Subject: Frame for our hire quadcopters

Hello,

We hire out FPV quadcopters at flying parks and clubs. Our customers fly into trees, gates and gravel most days. We need a freestyle frame kit for 5 inch propellers, 5000 a year. Our workshops add the motors, electronics and battery.

Without propellers the frame must fit a case compartment of 240 x 230 x 65 mm, and it may weigh 200 g at most. Each motor pulls up to 20 N and turns at up to 30,000 rpm. The 127 mm propellers must stay at least 5 mm apart and well clear of the nose. On top go a 250 g battery and a 160 g action camera, whose middle sits 35 mm above its mounting screw. Allow 10 g on both. Ready to fly, the aircraft weighs about 800 g.

Site staff must be able to change a broken arm in ten minutes, with one size of hex key and the rest of the frame still together. Wires get chafed, and a bare motor wire or battery lead must not short through the arm or deck that it lies on. The aircraft stands and lands on rough, damp ground, which must not reach its body.

It has to take these:
- motors with M3 holes on 16 or 19 mm circles, with a shaft clip underneath
- controller stacks on 30.5 or 20 mm squares, M3, up to 15 mm high
- video transmitters on 30.5 (M3), 25.5 or 20 mm (M2) squares
- a 19 mm wide flight camera on two M2 side screws, tilting up to 45 degrees
- an action camera with two 3 mm lugs and an M5 cross screw
- a satellite receiver of 18 x 18 x 6 mm, and antennas with 3 mm stems

The maker is a typical works for this trade, with machining, composites, moulding, printing, and sheet cutting and bending. Foundries, extruders, finishers and fastener suppliers are within reach.

Regards,
Fleet manager

The designer's answer:

## What hire flying does to the frame

Four load cases come out of the brief:

- Thrust: 20 N up at each motor.
- Battery: 0.25 kg at 10 g, so 25 N on the deck.
- Action camera: 16 N, acting 35 mm above its screw, so 0.56 N m about that screw.
- Crash: the whole 800 g on one motor. Arms will break, so a broken arm must be a small repair.

## Choices that set the layout

| Choice | Taken | Weighed against | Why the other loses |
|---|---|---|---|
| Rotor places | Wide X, 225 mm diagonal, arms 34.5° off the cross axis | Square X, 225 mm | Its discs pass the top deck's nose, which is 16.7 mm half-wide, with less than 1 mm to spare |
| Arms | Four alike, clamped between two plates | Arms and deck in one sheet | One broken arm scraps the whole sheet |
| Arm and deck sheet | Phenolic laminate | Carbon-epoxy | Far stiffer, but it conducts, so two chafed wires short through it |
| | | Glass-epoxy, same thickness | About 65 cm³ of sheet at 0.5 g/cm³ more adds some 30 g, which breaks the 200 g limit |
| Front deck supports | Cast cheeks that also hold the camera | Standoffs and flat camera plates | The front deck screws stand almost straight above the camera's pivots, where a standoff would cross them |

The rotor seats lie at ±90.4 and ±66.9 mm. Front and rear propellers clear each other by 133.8 − 127 = 6.8 mm, and the discs stay 26.9 mm from the centre line. A square X with its discs as far from the centre line needs arms 15 mm longer, which bend about three quarters more.

## An arm that breaks alone

The arm is 5.5 mm thick. Its highest stress lies at the outer root screw, 82.5 mm from the motor, where the hole leaves 13.3 mm of width: 20 × 82.5 / (13.3 × 5.5² / 6) = 25 MPa. With a free length of 75 mm, a mean width of 11 mm and a modulus of 9 GPa, it bends 20 × 75³ / (3 × 9000 × 152) = 2 mm.

Each root is a wedge. One face bears on the neighbouring arm and the other on a lozenge-shaped key in the middle, so a side blow goes into these faces and not only into the screws. Two M3 screws clamp each root. With both out, the wedge slides outward between the plates.

A 4 mm glass-epoxy arm would weigh about the same, be about as stiff and be stronger. It would leave only 1.5 mm under the 2.5 mm pocket for the motor's shaft clip, where this arm leaves 3 mm. It is the first change to try if sites break too many arms.

## Clamping soft sheet

At 0.8 N m an M3 screw pulls about 0.8 / (0.2 × 0.003) = 1300 N. A countersink in the 2.5 mm lower plate would leave 0.7 mm under the head, so turned cone washers 8.4 mm across take the heads. The threads are broaching nuts pressed into the middle plate. The four under the controller stack lie flush, and their M3 x 30 screws, which must be threaded right up to the head, stand 17.5 mm above the plate as studs: 15 mm of boards and a nut.

## One place for camera and deck screw

Each cheek has a lobed window with a silicone insert, and M3 threads above and below it. The inserts' domes stand 17.4 mm apart, so a 19 mm camera squeezes each by 0.8 mm. The deck screw finds only 3.8 mm of thread, so the cheek is metal.

The action camera needs 0.56 N m of grip. Four rubbing faces at 5 mm mean radius and friction of 0.3 ask for 93 N from the M5 screw, which hand tightening gives.

## Feet, nose and tail

TPU guards wrap the arm tips and reach 15 mm below the arms as skids, which holds the lowest screw head under the body 9.65 mm off the ground. Skids of 10 mm would leave 4.65 mm, and a 5 mm stone would reach it. A bumper wraps the nose. At the tail, the receiver's holder and the antenna mount slide onto the two rear standoffs, each on half of their 20 mm. The antenna bores are 2.8 mm with a slit, so a 3 mm stem is gripped.

## Pieces at 5000 kits a year

| Piece | Material | Process and what it asks |
|---|---|---|
| 4 arms, root key | phenolic laminate, 5.5 mm | routed; finish pass on the root faces |
| Lower, middle and top plates | phenolic laminate, 2.5 mm | routed; inside corners rounded for the cutter |
| 2 side plates (cheeks) | aluminium A380 | die-cast with draft; head and foot milled and tapped |
| 2 camera inserts | silicone | compression moulded |
| 2 long and 4 short standoffs, 8 cone washers | aluminium 6061-T6 | turned, anodised |
| Battery pad | rubber, 2 mm | die cut, self-adhesive |
| 4 guards, bumper, 3 mounts | TPU | injection moulded; thick places cored |

The eight TPU pieces make 40,000 a year, which suits moulds better than printers. Bought in are 8 press nuts, 8 countersunk screws, 18 button screws M3 x 8 and 5 woven polyester sleeves.

## Wires, assembly and the arm change

Motor wires run along the arms and enter by the open sides. The camera lead passes between the long standoffs, and the battery lead drops through a deck window. A woven sleeve covers each motor's wires, and a fifth the battery lead, wherever they pass metal. The workshops slide them on before they solder. They take about 0.5 m in all, for which 4 g are allowed.

1. Stand the arm screws in the lower plate, then lay on the arms and push in the key.
2. Draw down the middle plate, with its nuts and short standoffs, and drive the stack screws.
3. Fit the cheeks, long standoffs, bumper and tail mounts.
4. Fit the top plate, camera mount, pad and guards.

To change an arm, take off its motor, its guard and the board nut at that corner, then turn out two screws from below. Both need fresh thread lock afterwards. A 20 mm stack has its own screw through each root, which must come out too.

## Check against the brief

| Target | Verdict |
|---|---|
| 240 x 230 x 65 mm | Met: 216 x 204 x 63.6 mm |
| 200 g | Met: 182 g, 4 g of it for the wires' sleeves |
| Propellers 5 mm apart, clear of nose | Met with the arm roots pushed home: 6.8 mm between discs, about 10 mm beside the nose |
| 20 N thrust | Met for a steady pull: 25 MPa, or some 50 MPa at the hole's edge, of the roughly 100 MPa that the laminate bears; fatigue over many flights to be tested |
| 30,000 rpm | To be tested: with a 40 g motor and propeller the arm rings near 78 Hz, which the motor passes at 4,700 rpm |
| Battery at 10 g | Met in bending: 25 × 60 / 4 / (25 × 2.5² / 6) = about 14 MPa in the top plate, of the same 100 MPa; the strap's grip sideways to be tested |
| Action camera at 10 g | To be tested: the TPU lugs will let it sway |
| No short through arm or deck | Met by the sheet; screws, standoffs and cheeks still conduct, and two bare wires on one of them can short and start a fire, so woven sleeves cover the wires there; where a sleeve wears through, the risk is back, and that stays open |
| Arm change in ten minutes | Missed in part: one 2 mm key fits every frame screw, but the board nut needs a second tool; time to be tested |
| Body off the ground | Met on flat ground: lowest screw head under the body 9.65 mm up; missed on coarse gravel, where a 10 mm stone reaches it |
| Damp | To be tested: cut laminate edges take up water |
| Listed equipment | Met by hole patterns and seats, though a 20 mm stack needs other screws than the kit's; the flight camera's grip, its room at 45° and the action camera's room to tilt in front of the battery to be tested |
| 5000 a year | Processes suit it; not costed |

The weak spots come from my own choices, and aren't settled. About 80 N at one motor brings an arm to 100 MPa, roughly what this laminate bears, and about 40 N does so at the hole's edge. That is only 5 to 10 g on the 800 g aircraft, so arms will break often: the buyer has yet to be asked how many a site may use up, and if it is fewer, the arm must be made stronger. The low arm frequency will also limit how sharply the flight controller can be tuned. The press nuts' flanges bear on 12.6 mm² each, about 105 MPa at full torque, so repeated arm changes need a trial. The standoffs' ends bear on only 7.2 mm² each, about 185 MPa at full torque, and need one too. Six of the kit's screws bear on TPU, take only 0.3 N m and rely on nylon patches. Two of each motor's four screws bear on it too, through the guard, so their torque and locking have to be worked out. Without a camera between them, the inserts can be pushed out by a finger.

## Still to be done

Three things hold up the release:

1. End the controller's screws in the middle plate, for both stack sizes, so that an arm comes out without touching the boards. The model that follows doesn't have this yet. Where each root's second screw then goes has to be worked out, and it costs four more screws and eight more nuts, four of them for the 20 mm square.
2. Make the skids deep enough to hold the lowest screw head above the stones of the sites' coarsest gravel, and try them on it. Only 1.4 mm of height is left, so the buyer must be asked for the stones' size and a taller compartment.
3. Insulate the screws, standoffs and cheeks beside the wires, so that a worn sleeve can't start a fire. The model has no such covers yet.

Then weigh the kit again, as only 18 g are left.

design.py (build123d, millimetres) builds the pieces and their assembly, and ends with product, the parts list, where each made piece names the folder of its shop programs. Its other words: bodies: what moves as one, the first standing still; joins: how the copies of a body hold; joints: a tree, each at 0 in the pose drawn; holds_by: the pair that keeps a setting, or hand, or load; stops: copies that meet at the end of a range; order: each copy with the way it comes from, and how far; show: about six seconds of the product at work; comes_out: pulls right out; carries: the load of its use; yearly: how many are made in a year; spec: the ratings, loads, sizes and flows of such a product.

FILE: design.py
"""Freestyle FPV quadcopter frame, 5 inch wide X, with its guards and mounts. Nose toward -y, left side toward +x."""
import math

from build123d import *


# Sheets and levels
PLATE_T = 2.5
ARM_T = 5.5
PAD_T = 2
FOOT_H = 15
SHORT_STANDOFF = 20
LONG_STANDOFF = SHORT_STANDOFF + PLATE_T + ARM_T
ARM_Z = FOOT_H
LOWER_Z = ARM_Z - PLATE_T
MIDDLE_Z = ARM_Z + ARM_T
BAY_Z = MIDDLE_Z + PLATE_T
TOP_Z = BAY_Z + SHORT_STANDOFF
DECK_Z = TOP_Z + PLATE_T

# Holes
M3 = 3
M3_PITCH = 0.5
M3_CORE = M3 - M3_PITCH
M3_CLEAR = 3.2
M3_MOULDED = 3.4
M2_CLEAR = 2.2
BUTTON_D, BUTTON_H = 5.7, 1.65  # ISO 7380 M3
SUNK_D = 6.72  # ISO 10642 M3
NUT_D, NUT_H = 5.8, 1  # flange of a broaching nut M3 for laminate
NUT_SEAT, NUT_KNURL_D, NUT_SHANK, NUT_TEETH = 4.2, 4.6, 1.3, 20  # its teeth cut 0.2 deep into the drilled seat
NUT_POCKET_D = NUT_D + 0.2  # the stack screws' nuts lie flush in the middle plate
LEAD_IN = 0.3

# Hole patterns; x and y of the left-hand hole of a pair
STACK = 30.5  # 30.5 x 30.5 M3 controller stack
MINI_STACK = 20  # 20 x 20 M3 controller stack: its screws pass up through both plates and the arms, and M3 x 12 replace the stack screws
VTX_Y = 53.3
VTX_SQUARES = [(30.5, M3_CLEAR), (25.5, M2_CLEAR), (20, M2_CLEAR)]  # video transmitter patterns
NOSE_POST = (13, -65.8)
FRONT_POST = (12, -29.3)
MID_POST = (14.8, 30.5)
TAIL_POST = (16, 77.2)
STANDOFF_D = 5
STANDOFF_TAP = 7
WASHER_D, WASHER_TIP_D, WASHER_T, WASHER_RIM = 8.4, 7.3, 2, 0.4

# Arm: origin on the motor's axis, x outward. Outlines are corners (x, y, radius) of one half
WHEELBASE = 225
ARM_ANGLE = 34.5
ARM_COS, ARM_SIN = math.cos(math.radians(ARM_ANGLE)), math.sin(math.radians(ARM_ANGLE))
STACK_ALONG, STACK_ACROSS = STACK / 2 * (ARM_COS + ARM_SIN), STACK / 2 * (ARM_COS - ARM_SIN)
ARM_REACH = math.sqrt((WHEELBASE / 2) ** 2 - STACK_ACROSS ** 2) - STACK_ALONG  # stack screw to motor
ARM_SCREW_PITCH = 8.7
MOTOR = (STACK / 2 + ARM_REACH * ARM_COS, STACK / 2 + ARM_REACH * ARM_SIN)
ARM_SCREW = (STACK / 2 + ARM_SCREW_PITCH * ARM_COS, STACK / 2 + ARM_SCREW_PITCH * ARM_SIN)
MOTOR_PATTERNS = (16, 19)  # M3 motor bases, between opposite holes
CLIP_POCKET_D, CLIP_POCKET_DEPTH = 7.5, 2.5
TIP_HOLE_D, TIP_HOLE_X = 5.2, 12.2
ROOT_HALF = 8.5
MINI_ALONG, MINI_ACROSS = (size * (STACK - MINI_STACK) / STACK for size in (STACK_ALONG, STACK_ACROSS))  # stack screw to the 20 x 20 hole
# Each root bears on its neighbour with one face and on the key with the other, line to line; the screws' 0.2 of play takes up the router's scatter.
ROOT_APEX = -ARM_REACH - STACK / 2 / ARM_COS
ROOT_CORNER = ROOT_APEX + ROOT_HALF * ARM_SIN / ARM_COS
TIP_X, TIP_R = 22, 5.4
PAD_LOBE = (8, 10.1)
MOTOR_PAD = [(TIP_X, 0, TIP_R), (*PAD_LOBE, 5), (1.5, 9.1, 14), (-7.2, 11.7, 4.5)]
ARM_HALF = [*MOTOR_PAD, (-19, 4.3, 24), (-68, 5.9, 80), (-84, ROOT_HALF, 30), (ROOT_CORNER, ROOT_HALF, 1.5), (ROOT_APEX, 0, 1.5)]
KEY_Y = STACK / 2 - STACK / 2 * ARM_SIN / ARM_COS
KEY_SLOPE = math.tan(math.radians(90 - 2 * ARM_ANGLE))
KEY_HALF = [(0, -KEY_Y, 2), (KEY_Y / KEY_SLOPE, 0, 1.2), (0, KEY_Y, 2)]
KEY_LEAD = 0.6

# Lower plate
NOSE_HALF = [(0, -82.3, 10), (16.4, -79.6, 3.5)]
LOWER_HALF = [*NOSE_HALF, (16.4, -59, 3), (15, -56, 5), (15, -43, 32), (25, -29, 20), (32.5, -22, 7), (17, -1, 18),
              (33, 23, 7), (20, 31, 7), (8, 17.5, 10), (0, 17.5, 0)]  # behind the front arms
LOWER_WINDOWS = [[(0, -69.3, 2), (6.2, -64.5, 1.5), (0, -48.5, 1.5)], [(0, -27, 1.5), (5, -22.5, 1.5), (0, -14.5, 1.5)]]
LOWER_SLOT = [(9.3, -53.5, 1), (9.3, -37.5, 1), (4, -30.5, 1), (4, -44, 1)]

# Middle plate
MIDDLE_HALF = [(0, -15.5, 10), (13, -23.5, 20), (24, -31.3, 7), (32.5, -20.5, 7), (22.5, -8, 18), (22.5, 8, 18), (31, 20, 6),
               (17.5, 36.5, 30), (17.5, 63.5, 8), (19.2, 67.5, 4), (19.2, 80.8, 4), (4.2, 81.5, 1.5), (3, 77.5, 1.5), (0, 77.5, 0)]
MIDDLE_WINDOW = [(0, 52.5, 1), (8, 68, 1), (0, 72.5, 3)]
MIDDLE_SLOT = [(6.3, 46.3, 0.8), (11.9, 51.3, 0.8), (11.9, 60, 0.8), (3.4, 49, 0.8)]
LEAD_HOLE_Y, LEAD_HOLE_D = 29, 4.5
TIE_SLOTS = [((20.3, -6, 3.4), 125), ((7, 78.3, 3.4), 0)]  # (x, y, length), angle
TIE_SLOT_W = 1.6

# Top plate and battery pad
FORK_Y, FORK_HALF, NOTCH_Y = -70.5, 8, -60
FORK = [(0, NOTCH_Y, 0), (FORK_HALF, NOTCH_Y, 7.5), (FORK_HALF, FORK_Y, 2.5), (16.7, FORK_Y, 4), (16.7, -48, 4), (15.4, -44.5, 6)]
WAIST = [(17.2, -1.5, 38), (23, 15.5, 6)]
TOP_HALF = [*FORK, (15.4, -28, 30), (21.2, -16, 6), *WAIST, (19.7, 23.5, 10), (19, 30, 10), (15.8, 36.5, 8), (15.8, 64, 5),
            (19.2, 69, 5), (19.2, 81, 4.5), (11, 81, 3), (5.5, 74, 5), (0, 71, 3)]
TOP_NOSE_WINDOW = [(0, -51.3, 10), (8.6, -50.8, 2), (0, -34.2, 1.2)]
TOP_TIE_HOLE, TOP_TIE_D = (10, 74.6), 1.6
WINDOW_R = 0.8
DECK_DIAMOND = [(0, 18.7, WINDOW_R), (5.9, 27, 1.5), (0, 41.5, WINDOW_R)]
DECK_WINDOWS = [
    [(4.4, -24.2, WINDOW_R), (12, -19.7, WINDOW_R), (4.4, -7, WINDOW_R)],
    [(11.2, -8.5, WINDOW_R), (10.6, 5, 30), (15.2, 16.8, 1.5), (11, 22, WINDOW_R), (4.3, 11.5, 2), (4.3, 0.5, 2)],
    [(9.2, 38.8, WINDOW_R), (9.2, 66.5, WINDOW_R), (4, 60, 1.5), (4, 48, 2)],
]
PAD_HALF = [(0, -32.6, 2), (9.5, -24.6, 8), (16, -22.5, 5), (21, -16.5, 4), *WAIST, (19.3, 25.3, 2), (11.3, 27.2, 3), (11.3, 33.2, 3),
            (16.3, 35.5, 1.5), (15.8, 42, 20), (15.8, 67, 4), (7, 73.6, 4), (0, 70.6, 3)]

# Side plate: origin on the camera's axis, x rearward, y up
CAMERA_Y, CAMERA_Z = -64, ARM_Z + 14.5
CAMERA_W = 19  # micro FPV camera: it tilts on its own two M2 side screws, which clamp it to the inserts
SIDE_LOW, SIDE_HIGH = ARM_Z - CAMERA_Z, TOP_Z - CAMERA_Z
SIDE_WEB, SIDE_T = 4, 5.6
SIDE_RAMPS = [(SIDE_LOW + 2.5, SIDE_LOW + 6), (SIDE_HIGH - 2.5, SIDE_HIGH - 6)]  # from full thickness to the web
SIDE_EDGE = [(-6.5, SIDE_HIGH, 0), (-16.5, -5, 18), (-15, SIDE_LOW, 0)]
SIDE_OUTLINE = [*SIDE_EDGE, (6.5, SIDE_LOW, 0), (9.5, -7.5, 5), (15.4, 1, 4), (15.4, SIDE_HIGH, 0)]
SIDE_BEVEL = 1.5  # of the leading edge
SIDE_DRAFT, WINDOW_DRAFT = 2, 4  # from the parting in the middle of its thickness
SIDE_STOCK = 0.5  # milled off the casting's head and foot
LOBE_R, LOBE_LEAN = 10.7, 25  # the window's four lobes key the insert
LOBE = [(9.9, -3.8, 2.2), (LOBE_R, 0, 8), (9.9, 3.8, 2.2), (5.6, 5.6, 2)]
REBATE = 0.8  # round the window, where foot and head stand above the web
SIDE_FOOT_HOLES = (-10.5, 2.5)
SIDE_HOLES = [  # x, the face that it enters, depth of the M3 thread and of the drill
    (NOSE_POST[1] - CAMERA_Y, SIDE_HIGH, 7.5, 8.5), (SIDE_FOOT_HOLES[0], SIDE_LOW, 5.2, 6.2), (SIDE_FOOT_HOLES[1], SIDE_LOW, 8.5, 9.5)]

# Camera insert: a lobed plug that is pushed into the window from inside; origin in the middle of the side plate, z outward
PLUG_GRIP, PLUG_PROUD, PLUG_EDGE = 0.15, 0.2, 0.3
CAMERA_GRIP = 0.8  # the camera presses each dome in by so much
DOME_H = NOSE_POST[0] - SIDE_WEB / 2 - CAMERA_W / 2 + CAMERA_GRIP
DOME_R = 7.7  # half an ellipsoid
BRIM, BRIM_T, BRIM_EDGE = 0.6, 0.75, 0.65  # the lobes under it stand out past the plug, and bear on the plate's inner face
RECESS_D, RECESS_FLOOR_D, RECESS_DEPTH = 11, 8, 3.4
ARC_SLOT_R, ARC_SLOT_W, ARC_SLOT_SPAN, ARC_SLOT_DEPTH = 7.8, 1.8, 32, 3.6
PIVOT_D = 2  # for the camera's M2 screw
INSERT_WAY = SIDE_WEB + 3  # until it is free of its window

# Action camera mount: GoPro three-lug standard, M5 screw and nut
MOUNT_T = 2
EAR_T, EAR_SEAT, EAR_POCKET_D = 2.6, 1.7, BUTTON_D + 0.2
EAR_RAMPS = [(-62.5, -59.8), (-32, -33.8)]  # from an ear's top down to the base
MOUNT_HALF = [*FORK, (15.4, -36, 10), (17, -23.6, 4.2), (9, -25.5, 4), (0, -33.2, 2)]
LUG_Y, LUG_Z, LUG_R = -46.2, 10.8, 7.3
LUG_T, LUG_GAP, LUG_BORE = 3, 3.2, 5.2
LUG_HALF = 1.5 * LUG_T + LUG_GAP
LUG_FOOT = (-58, -35.5)
LUG_FILLET = 1.5
BOSSES = [(1, 1, 6.8), (-1, 4, 6.2)]  # side, height, radius of its face: for the screw's head and for the nut
BOSS_SKIRT = [(0, 3.6, 15), (1.2, 1.5, 12.4), (3, 0.2, 11), (6, -0.3, 10)]  # height over the base, flare, length
NUT_AF, NUT_DEPTH = 8, 4  # ISO 4032 M5
MOUNT_EDGE = 0.5
CORING_X, CORING = -8.7, (3, 7, 4.5)  # hollows the nut's boss from below

# Nose bumper
BUMPER_WALL, BUMPER_FLOOR, BUMPER_END, BUMPER_EDGE = 1.6, 2.6, -72, 0.5
BUMPER_FLOOR_END = -70.5
HEAD_POCKET_D, HEAD_POCKET_DEPTH = 6, 1.4
BUMPER_SEAT = BUMPER_FLOOR - HEAD_POCKET_DEPTH

# Arm guard: origin as the arm's; its wall lies against the arm's tip
GUARD_WALL, GUARD_WALL_H, GUARD_WALL_START, GUARD_EDGE = 1.5, 5.3, 9, 0.4
# The skid under it, by stations along the arm: x, and how deep it is at its flanks and on its keel
SKID = [(-9, -2, -1.5), (-5, 0, 3.3), (-1, 2.4, 10.2), (3, 4.2, 14.7), (7, 4.2, 15.7), (11, 3.6, 13.5), (15, 3, 7.6), (19, 3.2, 3.9), (23, 3.2, 3.3)]
SKID_HALF, BILGE, KEEL = 12, (7, 0.3), (2.8, 0.87)  # across it: half widths, and the share of the keel's drop that is reached there
SKID_HEEL = [(-5.5, 0, 0), (-5.5, 5, 6), (-0.5, SKID_HALF, 0), (TIP_X, SKID_HALF, 0), (TIP_X, 0, 0)]  # its inner end, seen from below
SKID_CORING_X, SKID_CORING, SKID_CORING_DRAFT = (-1, 8.7), (4.2, 10), 5  # hollows the keel from above: width and depth
GUARD_SEAT_T, GUARD_SEAT_D = 4.2, BUTTON_D + 0.2  # seats for two ISO 7380 M3 x 12 motor screws, whose heads stay off the floor
HEEL_RELIEF_D = BUTTON_D + 0.8  # clears the heads of the two inner motor screws, ISO 7380 M3 x 8, which bear on the arm
PEG_D, PEG_H, PEG_LEAD = TIP_HOLE_D + 0.3, 2.6, 0.6  # squeezed into the arm's tip hole

# Tail mounts: origin between the tail standoffs, on the face that each stands on
SLEEVE_D, SLEEVE_BORE, SLEEVE_H = 7.8, STANDOFF_D + 0.1, SHORT_STANDOFF / 2
SLEEVE_LEAD = 0.5
SLEEVE_WEB = [(TAIL_POST[0], -3, 0), (TAIL_POST[0], 3.6, 0), (12.4, 9, 0), (9.6, 9, 0), (9.6, -1.5, 1.5)]
BRIDGE_HALF = [(0, -2.5, 0), (13.2, -2.5, 0), (10, 0, 0), (10, 9, 0), (0, 9, 0)]
CABLE_MOUTH = [(0, 6, 0), (3.5, 6, 1), (6, 0, 0), (0, 0, 0)]  # where the sockets' bores come out
CABLE_MOUTH_END = 7.5
SOCKET_LEAN, SOCKET_SPLAY = 31, 28
BRIDGE_CORING_AT, BRIDGE_CORING = (10, 3.4), (3, 7, 6.5)  # hollows the bridge from below
ANTENNA_STEM = 3  # video antennas and antenna tubes with a 3 mm stem
SOCKET_D, SOCKET_MOUTH, SOCKET_SLIT = 6.4, 3.8, 1
SOCKET_BORE = ANTENNA_STEM - 0.2  # drilled, as the mould's slides draw only square to its parting; the slit springs, and the bore grips
SOCKET_BACK_W, SOCKET_BACK_R = 5.4, 1.8  # the main socket's narrower rear half
MAIN_SOCKET_TOP, MAIN_SOCKET_DEEP, MAIN_SOCKET_LONG = (0, 14, 20.3), 12, 20
MAIN_BORE_OFFSET = (MAIN_SOCKET_DEEP - SOCKET_D) / 2
SIDE_SOCKET_TOP, SIDE_SOCKET_LONG = (11.8, 10, 16.8), 18
CHEEK_X, CHEEK_T, CHEEK_DROP = 12.4, 2.8, 10.2
CHEEK = [(5, SLEEVE_H, 0), (5, 0, 0), (9, -1, 3), (14, -CHEEK_DROP, 5), (25.5, -CHEEK_DROP, 4.5), (24.5, 2, 3), (17.5, SLEEVE_H, 2)]
T_BORE_AT, T_BORE = (20.8, -5.8), 4  # takes the receiver's T antenna
EYES = [((19.6, 6.6), 4.6, 2), ((24, 2.8), 3.8, 2)]  # place, outside, bore
EYE_X = 13.3
TRAY_AT, TRAY_SLOPE = (28.7, 4.9), 35.5  # middle of its underside
TRAY_W, TRAY_L, TRAY_H, TRAY_FLOOR, TRAY_CORNER = 20.2, 22, 8.4, 1.2, 2
GPS_W, GPS_H = 18, 6  # satellite receiver 18 x 18 x 6
POCKET_W, POCKET_H = GPS_W + 0.2, GPS_H + 0.1
LIP, LIP_LAND, LIP_LONG = 0.6, 0.4, 8  # the side walls spring, and two lips close over it
BEAD, BEAD_R, BEAD_Z = 0.35, 0.6, 4.5  # the rear wall presses it forward by 0.15
TRAY_STEM = [(14, SLEEVE_H), (14, 7.5), (24, 1.5), (28.2, 4), (28.8, 5.3), (20.2, 11.6), (18, SLEEVE_H)]  # joins the cheeks under the tray
STEM_HALF = 11
STEM_CORING = [(16, 0), (16, 8.3), (20, 8.3)]  # hollows it from below
SHUT_OFF = 4  # lean of the faces on which a mould's halves shut, and so of the well's rear edge
PLUG_ROOM = (9, 1.6, 3.4)  # in the front wall, for the receiver's plug; its lead drops through the open front of the floor


def both(place):
    """A place on the left and its twin on the right."""
    return [place, (-place[0], place[1])]


def four(place):
    return [(sx * place[0], sy * place[1]) for sy in (-1, 1) for sx in (1, -1)]


STACK_SCREWS, MINI_HOLES = (four((square / 2, square / 2)) for square in (STACK, MINI_STACK))
BUMPER_SCREWS, SIDE_SCREWS = (both((NOSE_POST[0], CAMERA_Y + x)) for x in SIDE_FOOT_HOLES)
MOUNT_SCREWS = [*both(NOSE_POST), *both(FRONT_POST)]
REAR_POSTS = [*both(MID_POST), *both(TAIL_POST)]


def flipped(corners):
    return [(-x, y, r) for x, y, r in corners]


def about_y(half):
    """The whole outline from the half at x >= 0."""
    whole = [*half, *flipped([c for c in reversed(half) if c[0]])]
    return [c for k, c in enumerate(whole) if c[0] or not whole[k - 1][1] == c[1] == whole[(k + 1) % len(whole)][1]]


def about_x(half):
    return [(y, x, r) for x, y, r in about_y([(y, x, r) for x, y, r in half])]


def rounded(corners):
    """A flat shape through corners (x, y, radius)."""
    area = sum(a[0] * b[1] - a[1] * b[0] for a, b in zip(corners, [*corners[1:], corners[0]]))
    with BuildSketch() as shape:
        Polygon(*[c[:2] for c in corners[::1 if area > 0 else -1]], align=None)
        for x, y, radius in corners:
            if radius:
                fillet(shape.vertices().sort_by_distance((x, y, 0))[0], radius)
    return shape.sketch


def motor_slots(angles, width):
    with BuildSketch() as slots:
        for angle in angles:
            with PolarLocations(sum(MOTOR_PATTERNS) / 4, 1, angle):
                SlotCenterToCenter((MOTOR_PATTERNS[1] - MOTOR_PATTERNS[0]) / 2, width)
    return slots.sketch


def deck_windows():
    with BuildSketch() as windows:
        add(rounded(about_y(DECK_DIAMOND)))
        for window in DECK_WINDOWS:
            add([rounded(window), rounded(flipped(window))])
    return windows.sketch


def make_arm():
    with BuildPart() as arm:
        with BuildSketch():
            add(rounded(about_x(ARM_HALF)))
            add(motor_slots((45, 135, 225, 315), M3_CLEAR), mode=Mode.SUBTRACT)
            with Locations((TIP_HOLE_X, 0)):
                Circle(TIP_HOLE_D / 2, mode=Mode.SUBTRACT)
            with Locations((ARM_SCREW_PITCH - ARM_REACH, 0), (-ARM_REACH, 0)):
                Circle(M3_CLEAR / 2, mode=Mode.SUBTRACT)
            with Locations((-ARM_REACH - MINI_ALONG, 0)):  # one slot serves left and right arms
                SlotCenterToCenter(2 * MINI_ACROSS, M3_CLEAR, 90, mode=Mode.SUBTRACT)
        extrude(amount=ARM_T)
        with Locations((0, 0, ARM_T)):
            Hole(CLIP_POCKET_D / 2, CLIP_POCKET_DEPTH)
    return arm.part


def make_root_key():
    with BuildPart() as key:
        extrude(rounded(about_y(KEY_HALF)), ARM_T)
        chamfer(key.edges().group_by(Axis.Z)[0], KEY_LEAD)
    return key.part


def make_lower_plate():
    with BuildPart() as plate:
        with BuildSketch():
            add(rounded(about_y(LOWER_HALF)))
            for window in (*map(about_y, LOWER_WINDOWS), LOWER_SLOT, flipped(LOWER_SLOT)):
                add(rounded(window), mode=Mode.SUBTRACT)
            with Locations(*BUMPER_SCREWS, *SIDE_SCREWS, *both(FRONT_POST), *four(ARM_SCREW), *STACK_SCREWS, *MINI_HOLES):
                Circle(M3_CLEAR / 2, mode=Mode.SUBTRACT)
        extrude(amount=PLATE_T)
    return plate.part


def make_middle_plate():
    with BuildPart() as plate:
        with BuildSketch():
            add(rounded(about_y(MIDDLE_HALF)))
            for window in (about_y(MIDDLE_WINDOW), MIDDLE_SLOT, flipped(MIDDLE_SLOT)):
                add(rounded(window), mode=Mode.SUBTRACT)
            with Locations(*MINI_HOLES, *REAR_POSTS):
                Circle(M3_CLEAR / 2, mode=Mode.SUBTRACT)
            with Locations(*four(ARM_SCREW)):
                Circle(NUT_SEAT / 2, mode=Mode.SUBTRACT)
            for square, d in VTX_SQUARES:
                with Locations((0, VTX_Y)), GridLocations(square, square, 2, 2):
                    Circle(d / 2, mode=Mode.SUBTRACT)
            with Locations((0, LEAD_HOLE_Y)):
                Circle(LEAD_HOLE_D / 2, mode=Mode.SUBTRACT)
            for (x, y, length), angle in TIE_SLOTS:
                for side in (1, -1):
                    with Locations((side * x, y)):
                        SlotOverall(length, TIE_SLOT_W, side * angle, mode=Mode.SUBTRACT)
        extrude(amount=PLATE_T)
        with Locations(Plane.XY.offset(PLATE_T)), Locations(*STACK_SCREWS):
            CounterBoreHole(NUT_SEAT / 2, NUT_POCKET_D / 2, NUT_H)
    return plate.part


def make_top_plate():
    with BuildPart() as plate:
        with BuildSketch():
            add(rounded(about_y(TOP_HALF)))
            add([deck_windows(), rounded(about_y(TOP_NOSE_WINDOW))], mode=Mode.SUBTRACT)
            with Locations(*MOUNT_SCREWS, *REAR_POSTS):
                Circle(M3_CLEAR / 2, mode=Mode.SUBTRACT)
            with Locations(*both(TOP_TIE_HOLE)):
                Circle(TOP_TIE_D / 2, mode=Mode.SUBTRACT)
        extrude(amount=PLATE_T)
    return plate.part


def make_battery_pad():
    with BuildPart() as pad:
        with BuildSketch():
            add(rounded(about_y(PAD_HALF)))
            add(deck_windows(), mode=Mode.SUBTRACT)
        extrude(amount=PAD_T)
    return pad.part


def lobes(grown=0):
    turns = [(1, 0), (0, 1), (-1, 0), (0, -1)]
    with BuildSketch() as outline:
        add(rounded([(c * x - s * y, s * x + c * y, r) for c, s in turns for x, y, r in LOBE]))
        if grown:
            offset(amount=grown)
    return outline.sketch


def side_casting(stock):
    """The side plate as it leaves the die, with stock on its head and its foot."""
    (foot, foot_web), (head, head_web) = SIDE_RAMPS
    web, full = SIDE_WEB / 2, SIDE_T / 2
    corners = []
    for before, (x, y, r), after in zip([SIDE_OUTLINE[-1], *SIDE_OUTLINE], SIDE_OUTLINE, [*SIDE_OUTLINE[1:], SIDE_OUTLINE[0]]):
        if y in (SIDE_LOW, SIDE_HIGH):
            along, rise = after if before[1] == y else before, math.copysign(stock, y)
            x, y = x + rise * (x - along[0]) / (y - along[1]), y + rise
        corners.append((x, y, r))
    with BuildPart() as casting:
        extrude(rounded(corners), full, taper=SIDE_DRAFT)
        leading = casting.edges().group_by(Axis.Z)[-1].filter_by(lambda e: e.center().X < SIDE_EDGE[0][0] and e.bounding_box().size.Y > 1)
        chamfer(leading, SIDE_BEVEL)
        with BuildSketch(Plane.YZ):
            Polygon((foot, full), (foot_web, web), (head_web, web), (head, full), align=None)
        extrude(amount=LONG_STANDOFF, both=True, mode=Mode.SUBTRACT)
        for z, grown in ((0, 0), (web, REBATE)):
            extrude(Location((0, 0, z), -LOBE_LEAN) * lobes(grown), full - z, taper=-WINDOW_DRAFT, mode=Mode.SUBTRACT)
        mirror(about=Plane.XY)
    return casting.part


def make_side_plate():
    with BuildPart() as plate:
        add(side_casting(SIDE_STOCK))
        with Locations((0, SIDE_LOW)):
            Box(2 * LONG_STANDOFF, LONG_STANDOFF, 2 * SIDE_T, align=(Align.CENTER, Align.MIN, Align.CENTER), mode=Mode.INTERSECT)
        for x, face, thread, drill in SIDE_HOLES:
            with Locations(Plane((x, face, 0), z_dir=(0, face, 0))):
                Hole(M3 / 2, thread)
                Hole(M3_CORE / 2, drill)
    return plate.part


def make_camera_insert():
    inner, outer = -SIDE_WEB / 2, SIDE_WEB / 2 + PLUG_PROUD
    with BuildPart() as insert:
        extrude(Plane.XY.offset(inner) * lobes(BRIM), -BRIM_T)
        fillet(insert.edges().group_by(Axis.Z)[0], BRIM_EDGE)
        with BuildSketch(Plane.XZ):
            with Locations((0, inner)):
                Ellipse(DOME_R, DOME_H)
                Rectangle(2 * DOME_R, 2 * DOME_H, align=(Align.MIN, Align.MAX), mode=Mode.INTERSECT)
        revolve(axis=Axis.Z)
        extrude(Plane.XY.offset(inner) * lobes(PLUG_GRIP), outer - inner)
        fillet(insert.edges().group_by(Axis.Z)[-1], PLUG_EDGE)
        with BuildSketch(Plane.XY.offset(outer)):
            for middle in (90, 270):
                SlotArc(CenterArc((0, 0), ARC_SLOT_R, middle - ARC_SLOT_SPAN / 2, ARC_SLOT_SPAN, mode=Mode.PRIVATE), ARC_SLOT_W)
        extrude(amount=-ARC_SLOT_DEPTH, mode=Mode.SUBTRACT)
        with Locations((0, 0, outer)):
            Cone(RECESS_FLOOR_D / 2, RECESS_D / 2, RECESS_DEPTH, align=(Align.CENTER, Align.CENTER, Align.MAX), mode=Mode.SUBTRACT)
        Hole(PIVOT_D / 2)
    return insert.part


def standoff(length):
    with BuildPart() as post:
        Cylinder(STANDOFF_D / 2, length, align=(Align.CENTER, Align.CENTER, Align.MIN))
        chamfer(post.edges().filter_by(GeomType.CIRCLE), LEAD_IN)
        Hole(M3_CORE / 2)
        with Locations((0, 0, length), Rot(180, 0, 0)):
            Hole(M3 / 2, STANDOFF_TAP)
    return post.part


def make_long_standoff():
    return standoff(LONG_STANDOFF)


def make_short_standoff():
    return standoff(SHORT_STANDOFF)


def make_cone_washer():
    with BuildPart() as washer:
        with BuildSketch(Plane.XZ):
            Polygon((M3_CLEAR / 2, 0), (WASHER_D / 2, 0), (WASHER_D / 2, WASHER_RIM), (WASHER_TIP_D / 2, WASHER_T), (SUNK_D / 2, WASHER_T),
                    (M3_CLEAR / 2, WASHER_T - (SUNK_D - M3_CLEAR) / 2), align=None)
        revolve(axis=Axis.Z)
    return washer.part


def ears():
    """The mount's base is thicker round its four screws."""
    (front, front_foot), (rear, rear_foot) = EAR_RAMPS
    with BuildPart() as pads:
        extrude(rounded(about_y(MOUNT_HALF)), EAR_T)
        fillet(pads.edges().group_by(Axis.Z)[-1], MOUNT_EDGE)
        with BuildSketch(Plane.YZ):
            Polygon((front, EAR_T), (front_foot, MOUNT_T), (front_foot, 0), (rear_foot, 0), (rear_foot, MOUNT_T), (rear, EAR_T), align=None)
        extrude(amount=STACK, both=True, mode=Mode.SUBTRACT)
    return pads.part


def lug_outline(feet):
    """A lug's round head on flanks that run down to its feet."""
    ends = []
    for foot, way in zip(feet, (1, -1)):
        dy, dz = foot - LUG_Y, MOUNT_T - LUG_Z
        angle = math.atan2(dz, dy) - way * math.acos(LUG_R / math.hypot(dy, dz))
        ends.append((LUG_Y + LUG_R * math.cos(angle), LUG_Z + LUG_R * math.sin(angle)))
    with BuildSketch(Plane.YZ) as lug:
        with BuildLine():
            Polyline(ends[0], (feet[0], MOUNT_T), (feet[1], MOUNT_T), ends[1])
            ThreePointArc(ends[1], (LUG_Y, LUG_Z + LUG_R), ends[0])
        make_face()
    return lug.sketch


def make_action_camera_mount():
    with BuildPart() as mount:
        extrude(rounded(about_y(MOUNT_HALF)), MOUNT_T)
        fillet(mount.edges().group_by(Axis.Z)[-1], MOUNT_EDGE)
        extrude(lug_outline(LUG_FOOT), LUG_HALF, both=True)
        fillet(mount.faces().filter_by(Plane.XY).sort_by(Axis.Z)[1].inner_wires()[0].edges(), LUG_FILLET)
        for side, high, tip in BOSSES:
            with Locations(Plane((side * LUG_HALF, LUG_Y, LUG_Z), z_dir=(side, 0, 0))):
                Cone(LUG_R - 0.1, tip, high, align=(Align.CENTER, Align.CENTER, Align.MIN))
            for rise, flare, long in BOSS_SKIRT:
                with BuildSketch(Plane.XY.offset(MOUNT_T + rise)):
                    with Locations((side * LUG_GAP, LUG_Y)):
                        RectangleRounded(2 * (LUG_HALF - LUG_GAP + high + flare), long, 1.5 + flare / 2)
            loft()
        with BuildSketch(Plane.XY.offset(MOUNT_T)):
            with Locations(*both(((LUG_T + LUG_GAP) / 2, LUG_Y))):
                Rectangle(LUG_GAP, 4 * LUG_R)
        extrude(amount=LUG_Z + LUG_R, mode=Mode.SUBTRACT)
        with BuildSketch(Plane.YZ):
            with Locations((LUG_Y, LUG_Z)):
                Circle(LUG_BORE / 2)
        extrude(amount=2 * LUG_HALF, both=True, mode=Mode.SUBTRACT)
        with BuildSketch(Plane.YZ.offset(NUT_DEPTH - LUG_HALF - BOSSES[1][1])):
            with Locations((LUG_Y, LUG_Z)):
                RegularPolygon(NUT_AF / 2, 6, major_radius=False)
        extrude(amount=-LUG_HALF, mode=Mode.SUBTRACT)
        with BuildSketch():
            with Locations((CORING_X, LUG_Y)):
                RectangleRounded(*CORING[:2], 1)
        extrude(amount=CORING[2], mode=Mode.SUBTRACT)
        add(ears())
        with Locations(Plane.XY.offset(EAR_T)), Locations(*MOUNT_SCREWS):
            CounterBoreHole(M3_MOULDED / 2, EAR_POCKET_D / 2, EAR_T - EAR_SEAT, EAR_T)
    return mount.part


def make_nose_bumper():
    nose = rounded(about_y([*NOSE_HALF, (NOSE_HALF[-1][0], CAMERA_Y, 0)]))
    keep = (Align.CENTER, Align.MAX)
    with BuildPart() as bumper:
        with BuildSketch() as floor:
            offset(nose, BUMPER_WALL)
            with Locations((0, BUMPER_FLOOR_END)):
                Rectangle(STACK * 2, STACK, align=keep, mode=Mode.INTERSECT)
            fillet(floor.vertices().group_by(Axis.Y)[-1], BUMPER_WALL)
        extrude(amount=-BUMPER_FLOOR)
        with BuildSketch():
            offset(nose, BUMPER_WALL)
            add(nose, mode=Mode.SUBTRACT)
            with Locations((0, BUMPER_END)):
                Rectangle(STACK * 2, STACK, align=keep, mode=Mode.INTERSECT)
        extrude(amount=PLATE_T)
        fillet(bumper.edges().group_by(Axis.Z)[-1].filter_by(lambda e: e.center().Y < BUMPER_END - 0.1), BUMPER_EDGE)
        fillet(bumper.edges().group_by(Axis.Z)[0], BUMPER_EDGE)
        with Locations(Plane((0, CAMERA_Y + SIDE_FOOT_HOLES[0], -BUMPER_FLOOR), x_dir=(1, 0, 0), z_dir=(0, 0, -1))), Locations(*both((NOSE_POST[0], 0))):
            CounterBoreHole(M3_MOULDED / 2, HEAD_POCKET_D / 2, HEAD_POCKET_DEPTH, BUMPER_FLOOR)
    return bumper.part


def skid():
    """A hull that is wider than the arm, and narrows from its flanks down to a round keel."""
    with BuildPart() as hull:
        for x, flank, keel in SKID:
            half = [(SKID_HALF, -flank), *((y, -flank - share * (keel - flank)) for y, share in (BILGE, KEEL))]
            with BuildSketch(Plane.YZ.offset(x)):
                with BuildLine():
                    sole = Spline(*half, (0, -keel), *((-y, z) for y, z in reversed(half)), tangents=((-1, 0), (-1, 0)))
                    Polyline(sole @ 1, (-SKID_HALF, ARM_T), (SKID_HALF, ARM_T), sole @ 0)
                make_face()
        loft()
    return hull.part


def keel_coring():
    (first, last), (width, depth) = SKID_CORING_X, SKID_CORING
    with BuildPart() as room:
        with BuildSketch():
            with Locations(((first + last) / 2, 0)):
                SlotOverall(last - first, width)
        extrude(amount=-depth, taper=SKID_CORING_DRAFT)
    return room.part


def make_arm_guard():
    flank = Vector(TIP_X - PAD_LOBE[0], -PAD_LOBE[1]).normalized()
    start = Vector(TIP_X, 0) - flank * (TIP_X - GUARD_WALL_START) / flank.X
    tip = rounded(about_x([MOTOR_PAD[0], (start.X, start.Y, 0)]))
    end = start + Vector(-flank.Y, flank.X) * 2 * GUARD_WALL  # the wall's ends are square to it
    with BuildPart() as guard:
        with BuildSketch(mode=Mode.PRIVATE) as cup:
            offset(tip, GUARD_WALL)
            add(rounded(about_x([(2 * TIP_X, 0, 0), (end.X, end.Y, 0), (start.X, start.Y, 0)])), mode=Mode.INTERSECT)
        with BuildSketch():
            add(cup.sketch)
            add(tip, mode=Mode.SUBTRACT)
        extrude(amount=GUARD_WALL_H)
        fillet(guard.edges().group_by(Axis.Z)[-1], GUARD_EDGE)
        with BuildSketch():
            add([cup.sketch, rounded(about_x(ARM_HALF))])
            add(rounded(about_x(SKID_HEEL)), mode=Mode.INTERSECT)
        extrude(amount=-FOOT_H)
        add(skid(), mode=Mode.INTERSECT)
        with BuildSketch(Plane.XY.offset(-GUARD_SEAT_T)):
            add(motor_slots((45,), GUARD_SEAT_D))
            with Locations(Vector(MOTOR_PATTERNS[1] / 2, 0).rotate(Axis.Z, 45)):
                Rectangle(GUARD_SEAT_D, SKID_HALF, align=(Align.CENTER, Align.MIN))
            mirror(about=Plane.XZ)
        extrude(amount=-FOOT_H, mode=Mode.SUBTRACT)
        extrude(motor_slots((45, 315), M3_MOULDED), -FOOT_H, mode=Mode.SUBTRACT)
        with PolarLocations(MOTOR_PATTERNS[0] / 2, 2, 135, 180):
            Hole(HEEL_RELIEF_D / 2)
        add(keel_coring(), mode=Mode.SUBTRACT)
        with Locations((TIP_HOLE_X, 0)):
            Cylinder(PEG_D / 2, PEG_H, align=(Align.CENTER, Align.CENTER, Align.MIN))
        chamfer(guard.edges().filter_by(GeomType.CIRCLE).filter_by_position(Axis.Z, PEG_H - 0.01, PEG_H + 0.01), PEG_LEAD)
    return guard.part


def sleeves():
    with BuildPart() as pair:
        with BuildSketch():
            add([rounded(SLEEVE_WEB), rounded(flipped(SLEEVE_WEB))])
            with Locations(*both((TAIL_POST[0], 0))):
                Circle(SLEEVE_D / 2)
        extrude(amount=SLEEVE_H)
        with Locations(Rot(180, 0, 0)), Locations(*both((TAIL_POST[0], 0))):
            CounterSinkHole(SLEEVE_BORE / 2, SLEEVE_BORE / 2 + SLEEVE_LEAD, SLEEVE_H, 90)
    return pair.part


def socket_mouth(top, splay):
    """The plane of a socket's mouth: z out along it, y rearward."""
    lean, splay = math.radians(SOCKET_LEAN), math.radians(splay)
    way = Vector(math.sin(splay), math.cos(splay) * math.sin(lean), math.cos(splay) * math.cos(lean))
    return Plane(top, x_dir=Vector(0, math.cos(lean), -math.sin(lean)).cross(way), z_dir=way)


MAIN_MOUTH = socket_mouth(MAIN_SOCKET_TOP, 0)
SIDE_MOUTHS = [socket_mouth((side * SIDE_SOCKET_TOP[0], *SIDE_SOCKET_TOP[1:]), side * SOCKET_SPLAY) for side in (1, -1)]
BORES = [  # mouth, length, and whether its slit faces forward (-1) or rearward (1)
    *((MAIN_MOUTH.shift_origin(MAIN_MOUTH.from_local_coords((0, way * MAIN_BORE_OFFSET, 0))), MAIN_SOCKET_LONG, way) for way in (-1, 1)),
    *((mouth, SIDE_SOCKET_LONG, -1) for mouth in SIDE_MOUTHS)]


def slit(mouth, way):
    """From a bore's axis straight forward or rearward, above the bridge."""
    across_it = Plane(mouth.origin, x_dir=Vector(0, way, 0).cross(mouth.z_dir), z_dir=mouth.z_dir)
    with BuildPart() as room:
        with Locations(across_it):
            Box(SOCKET_SLIT, SOCKET_D, 2 * MAIN_SOCKET_LONG, align=(Align.CENTER, Align.MIN, Align.CENTER))
        split(bisect_by=Plane.XY.offset(SLEEVE_H))
    return room.part


def cable_mouth():
    return extrude(Plane.XZ.offset(-CABLE_MOUTH_END) * rounded(about_y(CABLE_MOUTH)), 2 * CABLE_MOUTH_END, mode=Mode.PRIVATE)


def antenna_moulding():
    with BuildPart() as moulding:
        add(sleeves())
        extrude(rounded(about_y(BRIDGE_HALF)), SLEEVE_H)
        with BuildSketch(MAIN_MOUTH):
            with Locations((0, -MAIN_BORE_OFFSET)):
                Circle(SOCKET_D / 2)
                RectangleRounded(SOCKET_BACK_W, MAIN_SOCKET_DEEP - SOCKET_D / 2, SOCKET_BACK_R, align=(Align.CENTER, Align.MIN))
        extrude(amount=-MAIN_SOCKET_LONG)
        with BuildSketch(*SIDE_MOUTHS):
            Circle(SOCKET_D / 2)
        extrude(amount=-SIDE_SOCKET_LONG)
        add([cable_mouth(), *(slit(mouth, way) for mouth, _, way in BORES)], mode=Mode.SUBTRACT)
        with BuildSketch():
            with Locations(*both(BRIDGE_CORING_AT)):
                RectangleRounded(*BRIDGE_CORING[:2], 1)
        extrude(amount=BRIDGE_CORING[2], mode=Mode.SUBTRACT)
        split(bisect_by=Plane.XY)
    return moulding.part


def make_antenna_mount():
    with BuildPart() as mount:
        add(antenna_moulding())
        for mouth, long, _ in BORES:
            with Locations(mouth):
                CounterSinkHole(SOCKET_BORE / 2, SOCKET_MOUTH / 2, long, 90)
    return mount.part


TRAY = Plane((0, *TRAY_AT), x_dir=(1, 0, 0), z_dir=(0, math.sin(math.radians(TRAY_SLOPE)), math.cos(math.radians(TRAY_SLOPE))))
POCKET = Plane(TRAY.from_local_coords((0, (TRAY_L - TRAY_W) / 2, TRAY_FLOOR)), x_dir=TRAY.x_dir, z_dir=TRAY.z_dir)


def tray_well():
    """Open from below, up to the tray's front wall: the lead's way, and the mould's."""
    rim, floor = (POCKET.from_local_coords((0, -POCKET_W / 2, z)) for z in (TRAY_H - TRAY_FLOOR, 0))
    plug_w, plug_deep, plug_h = PLUG_ROOM
    with BuildPart() as well:
        with BuildSketch(Plane.YZ):
            Polygon(*STEM_CORING, (floor.Y, floor.Z), (rim.Y, rim.Z), (rim.Y + rim.Z * math.tan(math.radians(SHUT_OFF)), 0), align=None)
        extrude(amount=POCKET_W / 2, both=True)
        with BuildSketch(POCKET.offset(plug_h)):
            with Locations((0, -POCKET_W / 2)):
                Rectangle(plug_w, 2 * plug_deep)
        extrude(amount=-TRAY_H)
    return well.part


def make_gps_holder():
    forward = Plane(POCKET.origin, x_dir=TRAY.x_dir, z_dir=-TRAY.y_dir)
    wall = POCKET_W / 2
    with BuildPart() as holder:
        add(sleeves())
        for x in (CHEEK_X - CHEEK_T, -CHEEK_X):
            extrude(Plane.YZ.offset(x) * rounded(CHEEK), CHEEK_T)
        with BuildSketch(Plane.YZ):
            for place, d, _ in EYES:
                with Locations(place):
                    Circle(d / 2)
        extrude(amount=EYE_X, both=True)
        with BuildSketch(Plane.YZ):
            Polygon(*TRAY_STEM, align=None)
        extrude(amount=STEM_HALF, both=True)
        with BuildSketch(TRAY) as walls:
            Rectangle(TRAY_W, TRAY_L)
            fillet(walls.vertices().group_by(Axis.Y)[0], TRAY_CORNER)
        extrude(amount=TRAY_H)
        with BuildSketch(POCKET):
            Rectangle(POCKET_W, POCKET_W)
        extrude(amount=TRAY_H, mode=Mode.SUBTRACT)
        with BuildSketch(forward):
            Polygon((wall, POCKET_H), (wall, TRAY_H - TRAY_FLOOR), (wall - LIP, POCKET_H + LIP_LAND), (wall - LIP, POCKET_H), align=None)
            mirror(about=Plane.YZ)
        extrude(amount=LIP_LONG / 2, both=True)
        with Locations(POCKET), Locations((0, wall + BEAD_R - BEAD, BEAD_Z)):
            Cylinder(BEAD_R, LIP_LONG, rotation=(0, 90, 0))
        add(tray_well(), mode=Mode.SUBTRACT)
        with BuildSketch(Plane.YZ):
            for place, _, bore in (*EYES, (T_BORE_AT, 0, T_BORE)):
                with Locations(place):
                    Circle(bore / 2)
        extrude(amount=EYE_X, both=True, mode=Mode.SUBTRACT)
    return holder.part


def make_press_nut():
    teeth = [Vector((NUT_SEAT, NUT_KNURL_D)[k % 2] / 2, 0).rotate(Axis.Z, 180 * k / NUT_TEETH) for k in range(2 * NUT_TEETH)]
    with BuildPart() as nut:
        Cylinder(NUT_D / 2, NUT_H, align=(Align.CENTER, Align.CENTER, Align.MIN))
        chamfer(nut.edges().sort_by(Axis.Z)[-1], 0.2)
        with BuildSketch():
            Polygon(*teeth, align=None)
        extrude(amount=LEAD_IN - NUT_SHANK)
        with Locations((0, 0, -NUT_SHANK)):
            Cone(NUT_SEAT / 2 - LEAD_IN, NUT_SEAT / 2, LEAD_IN, align=(Align.CENTER, Align.CENTER, Align.MIN))
        Hole(M3 / 2)
    return nut.part


def hex_socket(top):
    with BuildSketch(Plane.XY.offset(top)) as socket:
        RegularPolygon(1, 6, major_radius=False)
    return socket.sketch


def make_button_screw(length):
    with BuildPart() as screw:
        with BuildSketch(Plane.XZ):
            with BuildLine():
                side = Polyline((1.3, BUTTON_H), (0, BUTTON_H), (0, -length), (M3 / 2 - 0.35, -length), (M3 / 2, 0.35 - length), (M3 / 2, 0),
                                (BUTTON_D / 2, 0), (BUTTON_D / 2, 0.3))
                RadiusArc(side @ 1, side @ 0, -3)
            make_face()
        revolve(axis=Axis.Z)
        extrude(hex_socket(BUTTON_H), -1.2, mode=Mode.SUBTRACT)
    return screw.part


def make_sunk_screw(length):
    with BuildPart() as screw:
        with BuildSketch(Plane.XZ):
            Polygon((0, 0), (0, -length), (M3 / 2 - 0.3, -length), (M3 / 2, 0.3 - length), (M3 / 2, (M3 - SUNK_D) / 2), (SUNK_D / 2, 0), align=None)
        revolve(axis=Axis.Z)
        extrude(hex_socket(0), -1.2, mode=Mode.SUBTRACT)
    return screw.part


def at(place, z):
    return Location((*place, z))


def under(place, z):
    return Location((*place, z), (180, 0, 0))


def across(side, turn=0):
    """On the camera's axis in the left (1) or right (-1) side plate, z outward, turned about it."""
    return Plane((side * NOSE_POST[0], CAMERA_Y, CAMERA_Z), x_dir=(0, side, 0), z_dir=(side, 0, 0)).location * Rot(0, 0, turn)


def copies(name, count, first=1):
    return [f"{name}-{k}" for k in range(first, first + count)]

ARM_PLACES = [Location((x, y, ARM_Z), (0, 0, math.degrees(math.atan2(math.copysign(ARM_SIN, y), math.copysign(ARM_COS, x))))) for x, y in four(MOTOR)]
SIDE_PLACES = [Plane((x, CAMERA_Y, CAMERA_Z), x_dir=(0, 1, 0), z_dir=(1, 0, 0)).location for x in (NOSE_POST[0], -NOSE_POST[0])]

if __name__ == "__main__":
    arm, guard, side_plate, insert = make_arm(), make_arm_guard(), make_side_plate(), make_camera_insert()
    long_standoff, short_standoff, washer, nut = make_long_standoff(), make_short_standoff(), make_cone_washer(), make_press_nut()
    frame_screw, arm_screw, stack_screw = make_button_screw(8), make_sunk_screw(14), make_sunk_screw(30)
    assembly = Compound(children=[
        Location((0, 0, LOWER_Z)) * make_lower_plate(),  # Lower plate-1
        Location((0, 0, ARM_Z)) * make_root_key(),  # Root key-1
        *[place * arm for place in ARM_PLACES],  # Arm
        *[place * guard for place in ARM_PLACES],  # Arm guard
        Location((0, 0, MIDDLE_Z)) * make_middle_plate(),  # Middle plate-1
        Location((0, 0, TOP_Z)) * make_top_plate(),  # Top plate-1
        Location((0, 0, DECK_Z)) * make_battery_pad(),  # Battery pad-1
        *[place * side_plate for place in SIDE_PLACES],  # Side plate
        across(1, -LOBE_LEAN) * insert,  # Camera insert-1
        across(-1, 90 + LOBE_LEAN) * insert,  # Camera insert-2
        *[at(place, ARM_Z) * long_standoff for place in both(FRONT_POST)],  # Long standoff
        *[at(place, BAY_Z) * short_standoff for place in REAR_POSTS],  # Short standoff
        Location((0, 0, DECK_Z)) * make_action_camera_mount(),  # Action camera mount-1
        Location((0, 0, LOWER_Z)) * make_nose_bumper(),  # Nose bumper-1
        Location((0, TAIL_POST[1], BAY_Z)) * make_gps_holder(),  # GPS holder-1
        Location((0, TAIL_POST[1], BAY_Z + SLEEVE_H)) * make_antenna_mount(),  # Antenna mount-1
        *[at(place, BAY_Z) * nut for place in four(ARM_SCREW)],  # Press nut
        *[at(place, BAY_Z - NUT_H) * nut for place in STACK_SCREWS],  # Press nut
        *[under(place, LOWER_Z) * washer for place in (*four(ARM_SCREW), *STACK_SCREWS)],  # Cone washer
        *[under(place, LOWER_Z - WASHER_T) * arm_screw for place in four(ARM_SCREW)],  # Arm screw, thread lock
        *[under(place, LOWER_Z - WASHER_T) * stack_screw for place in STACK_SCREWS],  # Stack screw, thread lock
        *[under(place, MIDDLE_Z) * frame_screw for place in REAR_POSTS],  # Frame screw, nylon patch
        *[under(place, LOWER_Z) * frame_screw for place in (*both(FRONT_POST), *SIDE_SCREWS)],  # Frame screw, nylon patch
        *[under(place, LOWER_Z - BUMPER_SEAT) * frame_screw for place in BUMPER_SCREWS],  # Frame screw, nylon patch
        *[at(place, DECK_Z) * frame_screw for place in REAR_POSTS],  # Frame screw, nylon patch
        *[at(place, DECK_Z + EAR_SEAT) * frame_screw for place in MOUNT_SCREWS],  # Frame screw, nylon patch
    ])

LAMINATE = {"material": "phenolic laminate", "finish": "#46474d plastic"}
TPU = {"material": "TPU", "finish": "#3a3c41 plastic"}
ANODISED = {"material": "aluminium 6061-T6", "finish": "#303034 anodised"}
UP, DOWN = [0, 0, 1], [0, 0, -1]
CHEEKS = [(1, "left", NOSE_POST[0]), (2, "right", -NOSE_POST[0])]

product = {
    "name": "FPV quadcopter frame kit, 5 inch",
    "yearly": 5000,
    "pieces": {
        "Lower plate": {"folder": "lower_plate", **LAMINATE},
        "Root key": {"folder": "root_key", **LAMINATE},
        "Arm": {"folder": "arm", **LAMINATE, "finish": "#62636b plastic"},
        "Middle plate": {"folder": "middle_plate", **LAMINATE},
        "Top plate": {"folder": "top_plate", **LAMINATE},
        "Battery pad": {"folder": "battery_pad", "material": "rubber", "finish": "#363634 rubber"},
        "Side plate": {"folder": "side_plate", "material": "aluminium A380", "finish": "#3c3d41 paint"},
        "Camera insert": {"folder": "camera_insert", "material": "silicone", "finish": "#e0201c plastic"},
        "Long standoff": {"folder": "long_standoff", **ANODISED},
        "Short standoff": {"folder": "short_standoff", **ANODISED},
        "Cone washer": {"folder": "cone_washer", **ANODISED},
        "Arm guard": {"folder": "arm_guard", **TPU},
        "Action camera mount": {"folder": "action_camera_mount", **TPU},
        "Nose bumper": {"folder": "nose_bumper", **TPU},
        "GPS holder": {"folder": "gps_holder", **TPU},
        "Antenna mount": {"folder": "antenna_mount", **TPU},
        "Press nut": {"bought": "broaching nut M3 for laminate, knurled shank 4.6 for a 4.2 hole", "material": "steel C45", "finish": "blackened steel", "grams": 0.2,
                      "threads": [{"male": False, "d": M3, "pitch": M3_PITCH, "from": [0, 0, NUT_H], "to": [0, 0, -NUT_SHANK]}]},
        # Screws are tightened to 0.8 N m; the six that bear on TPU to 0.3 N m, and their patches keep them.
        "Arm screw, thread lock": {"bought": "ISO10642 M3x14", "finish": "blackened steel"},
        "Stack screw, thread lock": {"bought": "ISO10642 M3x30", "finish": "stainless steel"},
        "Frame screw, nylon patch": {"bought": "ISO7380 M3x8", "finish": "blackened steel"},
    },
    "bodies": {"frame": [], "left insert": ["Camera insert-1"], "right insert": ["Camera insert-2"]},
    "joins": [
        *[[nut, "Middle plate-1", "press"] for nut in copies("Press nut", 8)],
        *[[guard, arm, "press"] for guard, arm in zip(copies("Arm guard", 4), copies("Arm", 4))],  # until two of the buyer's motor screws clamp it
        ["Battery pad-1", "Top plate-1", "glue"],  # its self-adhesive back
    ],
    # The kit has no motors, boards, cameras or cables: the rotors turn in the buyer's motors, and both cameras tilt on their own screws.
    "joints": [  # the inserts cannot turn; with no camera between them a finger pushes them out, to be changed
        {"name": f"insert {side}", "type": "slide", "on": "frame", "moves": f"{side} insert", "at": [x, CAMERA_Y, CAMERA_Z], "axis": [-math.copysign(1, x), 0, 0],
         "range": [0, INSERT_WAY], "comes_out": True, "holds_by": [f"Camera insert-{k}", f"Side plate-{k}"]}
        for k, side, x in CHEEKS
    ],
    "stops": [{"joint": f"insert {side}", "at": 0, "between": [f"Camera insert-{k}", f"Side plate-{k}"]} for k, side, _ in CHEEKS],
    "order": [
        {"put": ["Lower plate-1"]},
        # each root screw takes its washer first, and carries it on its head
        *[{"group": f"root screw {k}", "steps": [{"put": [screw]}, {"put": [f"Cone washer-{k}"], "from": UP, "travel": 35}]}
          for k, screw in enumerate(copies("Arm screw, thread lock", 4) + copies("Stack screw, thread lock", 4), 1)],
        # the arm screws stand on their heads as pilots for the arms; the key squares the roots
        {"put": [f"@root screw {k}" for k in range(1, 5)], "from": DOWN, "travel": 20},
        *[{"put": [arm], "from": UP, "travel": 20} for arm in copies("Arm", 4)],
        {"put": ["Root key-1"], "from": UP, "travel": 20},
        {"group": "middle deck", "steps": [
            {"put": ["Middle plate-1"]},
            {"put": copies("Press nut", 8), "from": UP, "travel": 10},
            {"put": copies("Short standoff", 4), "from": UP, "travel": 10},
            {"put": copies("Frame screw, nylon patch", 4), "from": DOWN, "travel": 15},
        ]},
        {"put": ["@middle deck"], "from": UP, "travel": 40},  # drawn down by the arm screws, in turn
        {"put": [f"@root screw {k}" for k in range(5, 9)], "from": DOWN, "travel": 35},
        {"group": "left cheek", "steps": [{"put": ["Side plate-1"]}, {"put": ["Camera insert-1"], "from": [-1, 0, 0], "travel": 10}]},
        {"group": "right cheek", "steps": [{"put": ["Side plate-2"]}, {"put": ["Camera insert-2"], "from": [1, 0, 0], "travel": 10}]},
        {"put": ["@left cheek"], "from": UP, "travel": 20},
        {"put": ["@right cheek"], "from": UP, "travel": 20},
        {"put": copies("Long standoff", 2), "from": UP, "travel": 20},
        {"put": copies("Frame screw, nylon patch", 4, 5), "from": DOWN, "travel": 15},
        {"put": ["Nose bumper-1"], "from": DOWN, "travel": 10},
        {"put": copies("Frame screw, nylon patch", 2, 9), "from": DOWN, "travel": 15},
        {"put": ["GPS holder-1"], "from": UP, "travel": 40},
        {"put": ["Antenna mount-1"], "from": UP, "travel": 30},
        {"put": ["Top plate-1"], "from": UP, "travel": 30},
        {"put": copies("Frame screw, nylon patch", 4, 11), "from": UP, "travel": 15},
        {"put": ["Action camera mount-1"], "from": UP, "travel": 15},
        {"put": copies("Frame screw, nylon patch", 4, 15), "from": UP, "travel": 25},
        {"put": ["Battery pad-1"], "from": UP, "travel": 25},
        {"put": copies("Arm guard", 4), "from": DOWN, "travel": 15},
    ],
    "show": [{"move": {f"insert {side}": way}, "seconds": 1.5} for way in (INSERT_WAY, 0) for _, side, _ in CHEEKS],
    "carries": [  # a 250 g battery and a 160 g action camera at 10 g
        {"on": ["Battery pad-1"], "newtons": 25},
        {"on": ["Action camera mount-1"], "newtons": 16},
    ],
    "spec": {
        "grams": 178,  # without the wires' woven sleeves, 4 g
        "use": "outdoor",
        "rpm": 30000,  # of the buyer's motors
        "mates": [["Middle plate-1", "holes 30.5"], ["Middle plate-1", "holes 20"], ["Middle plate-1", "holes 25.5"]],
        "loads": [{"on": arm, "newtons": 20, "way": UP, "at": [x, y, MIDDLE_Z]} for arm, (x, y) in zip(copies("Arm", 4), four(MOTOR))],  # a motor's full thrust
    },
}
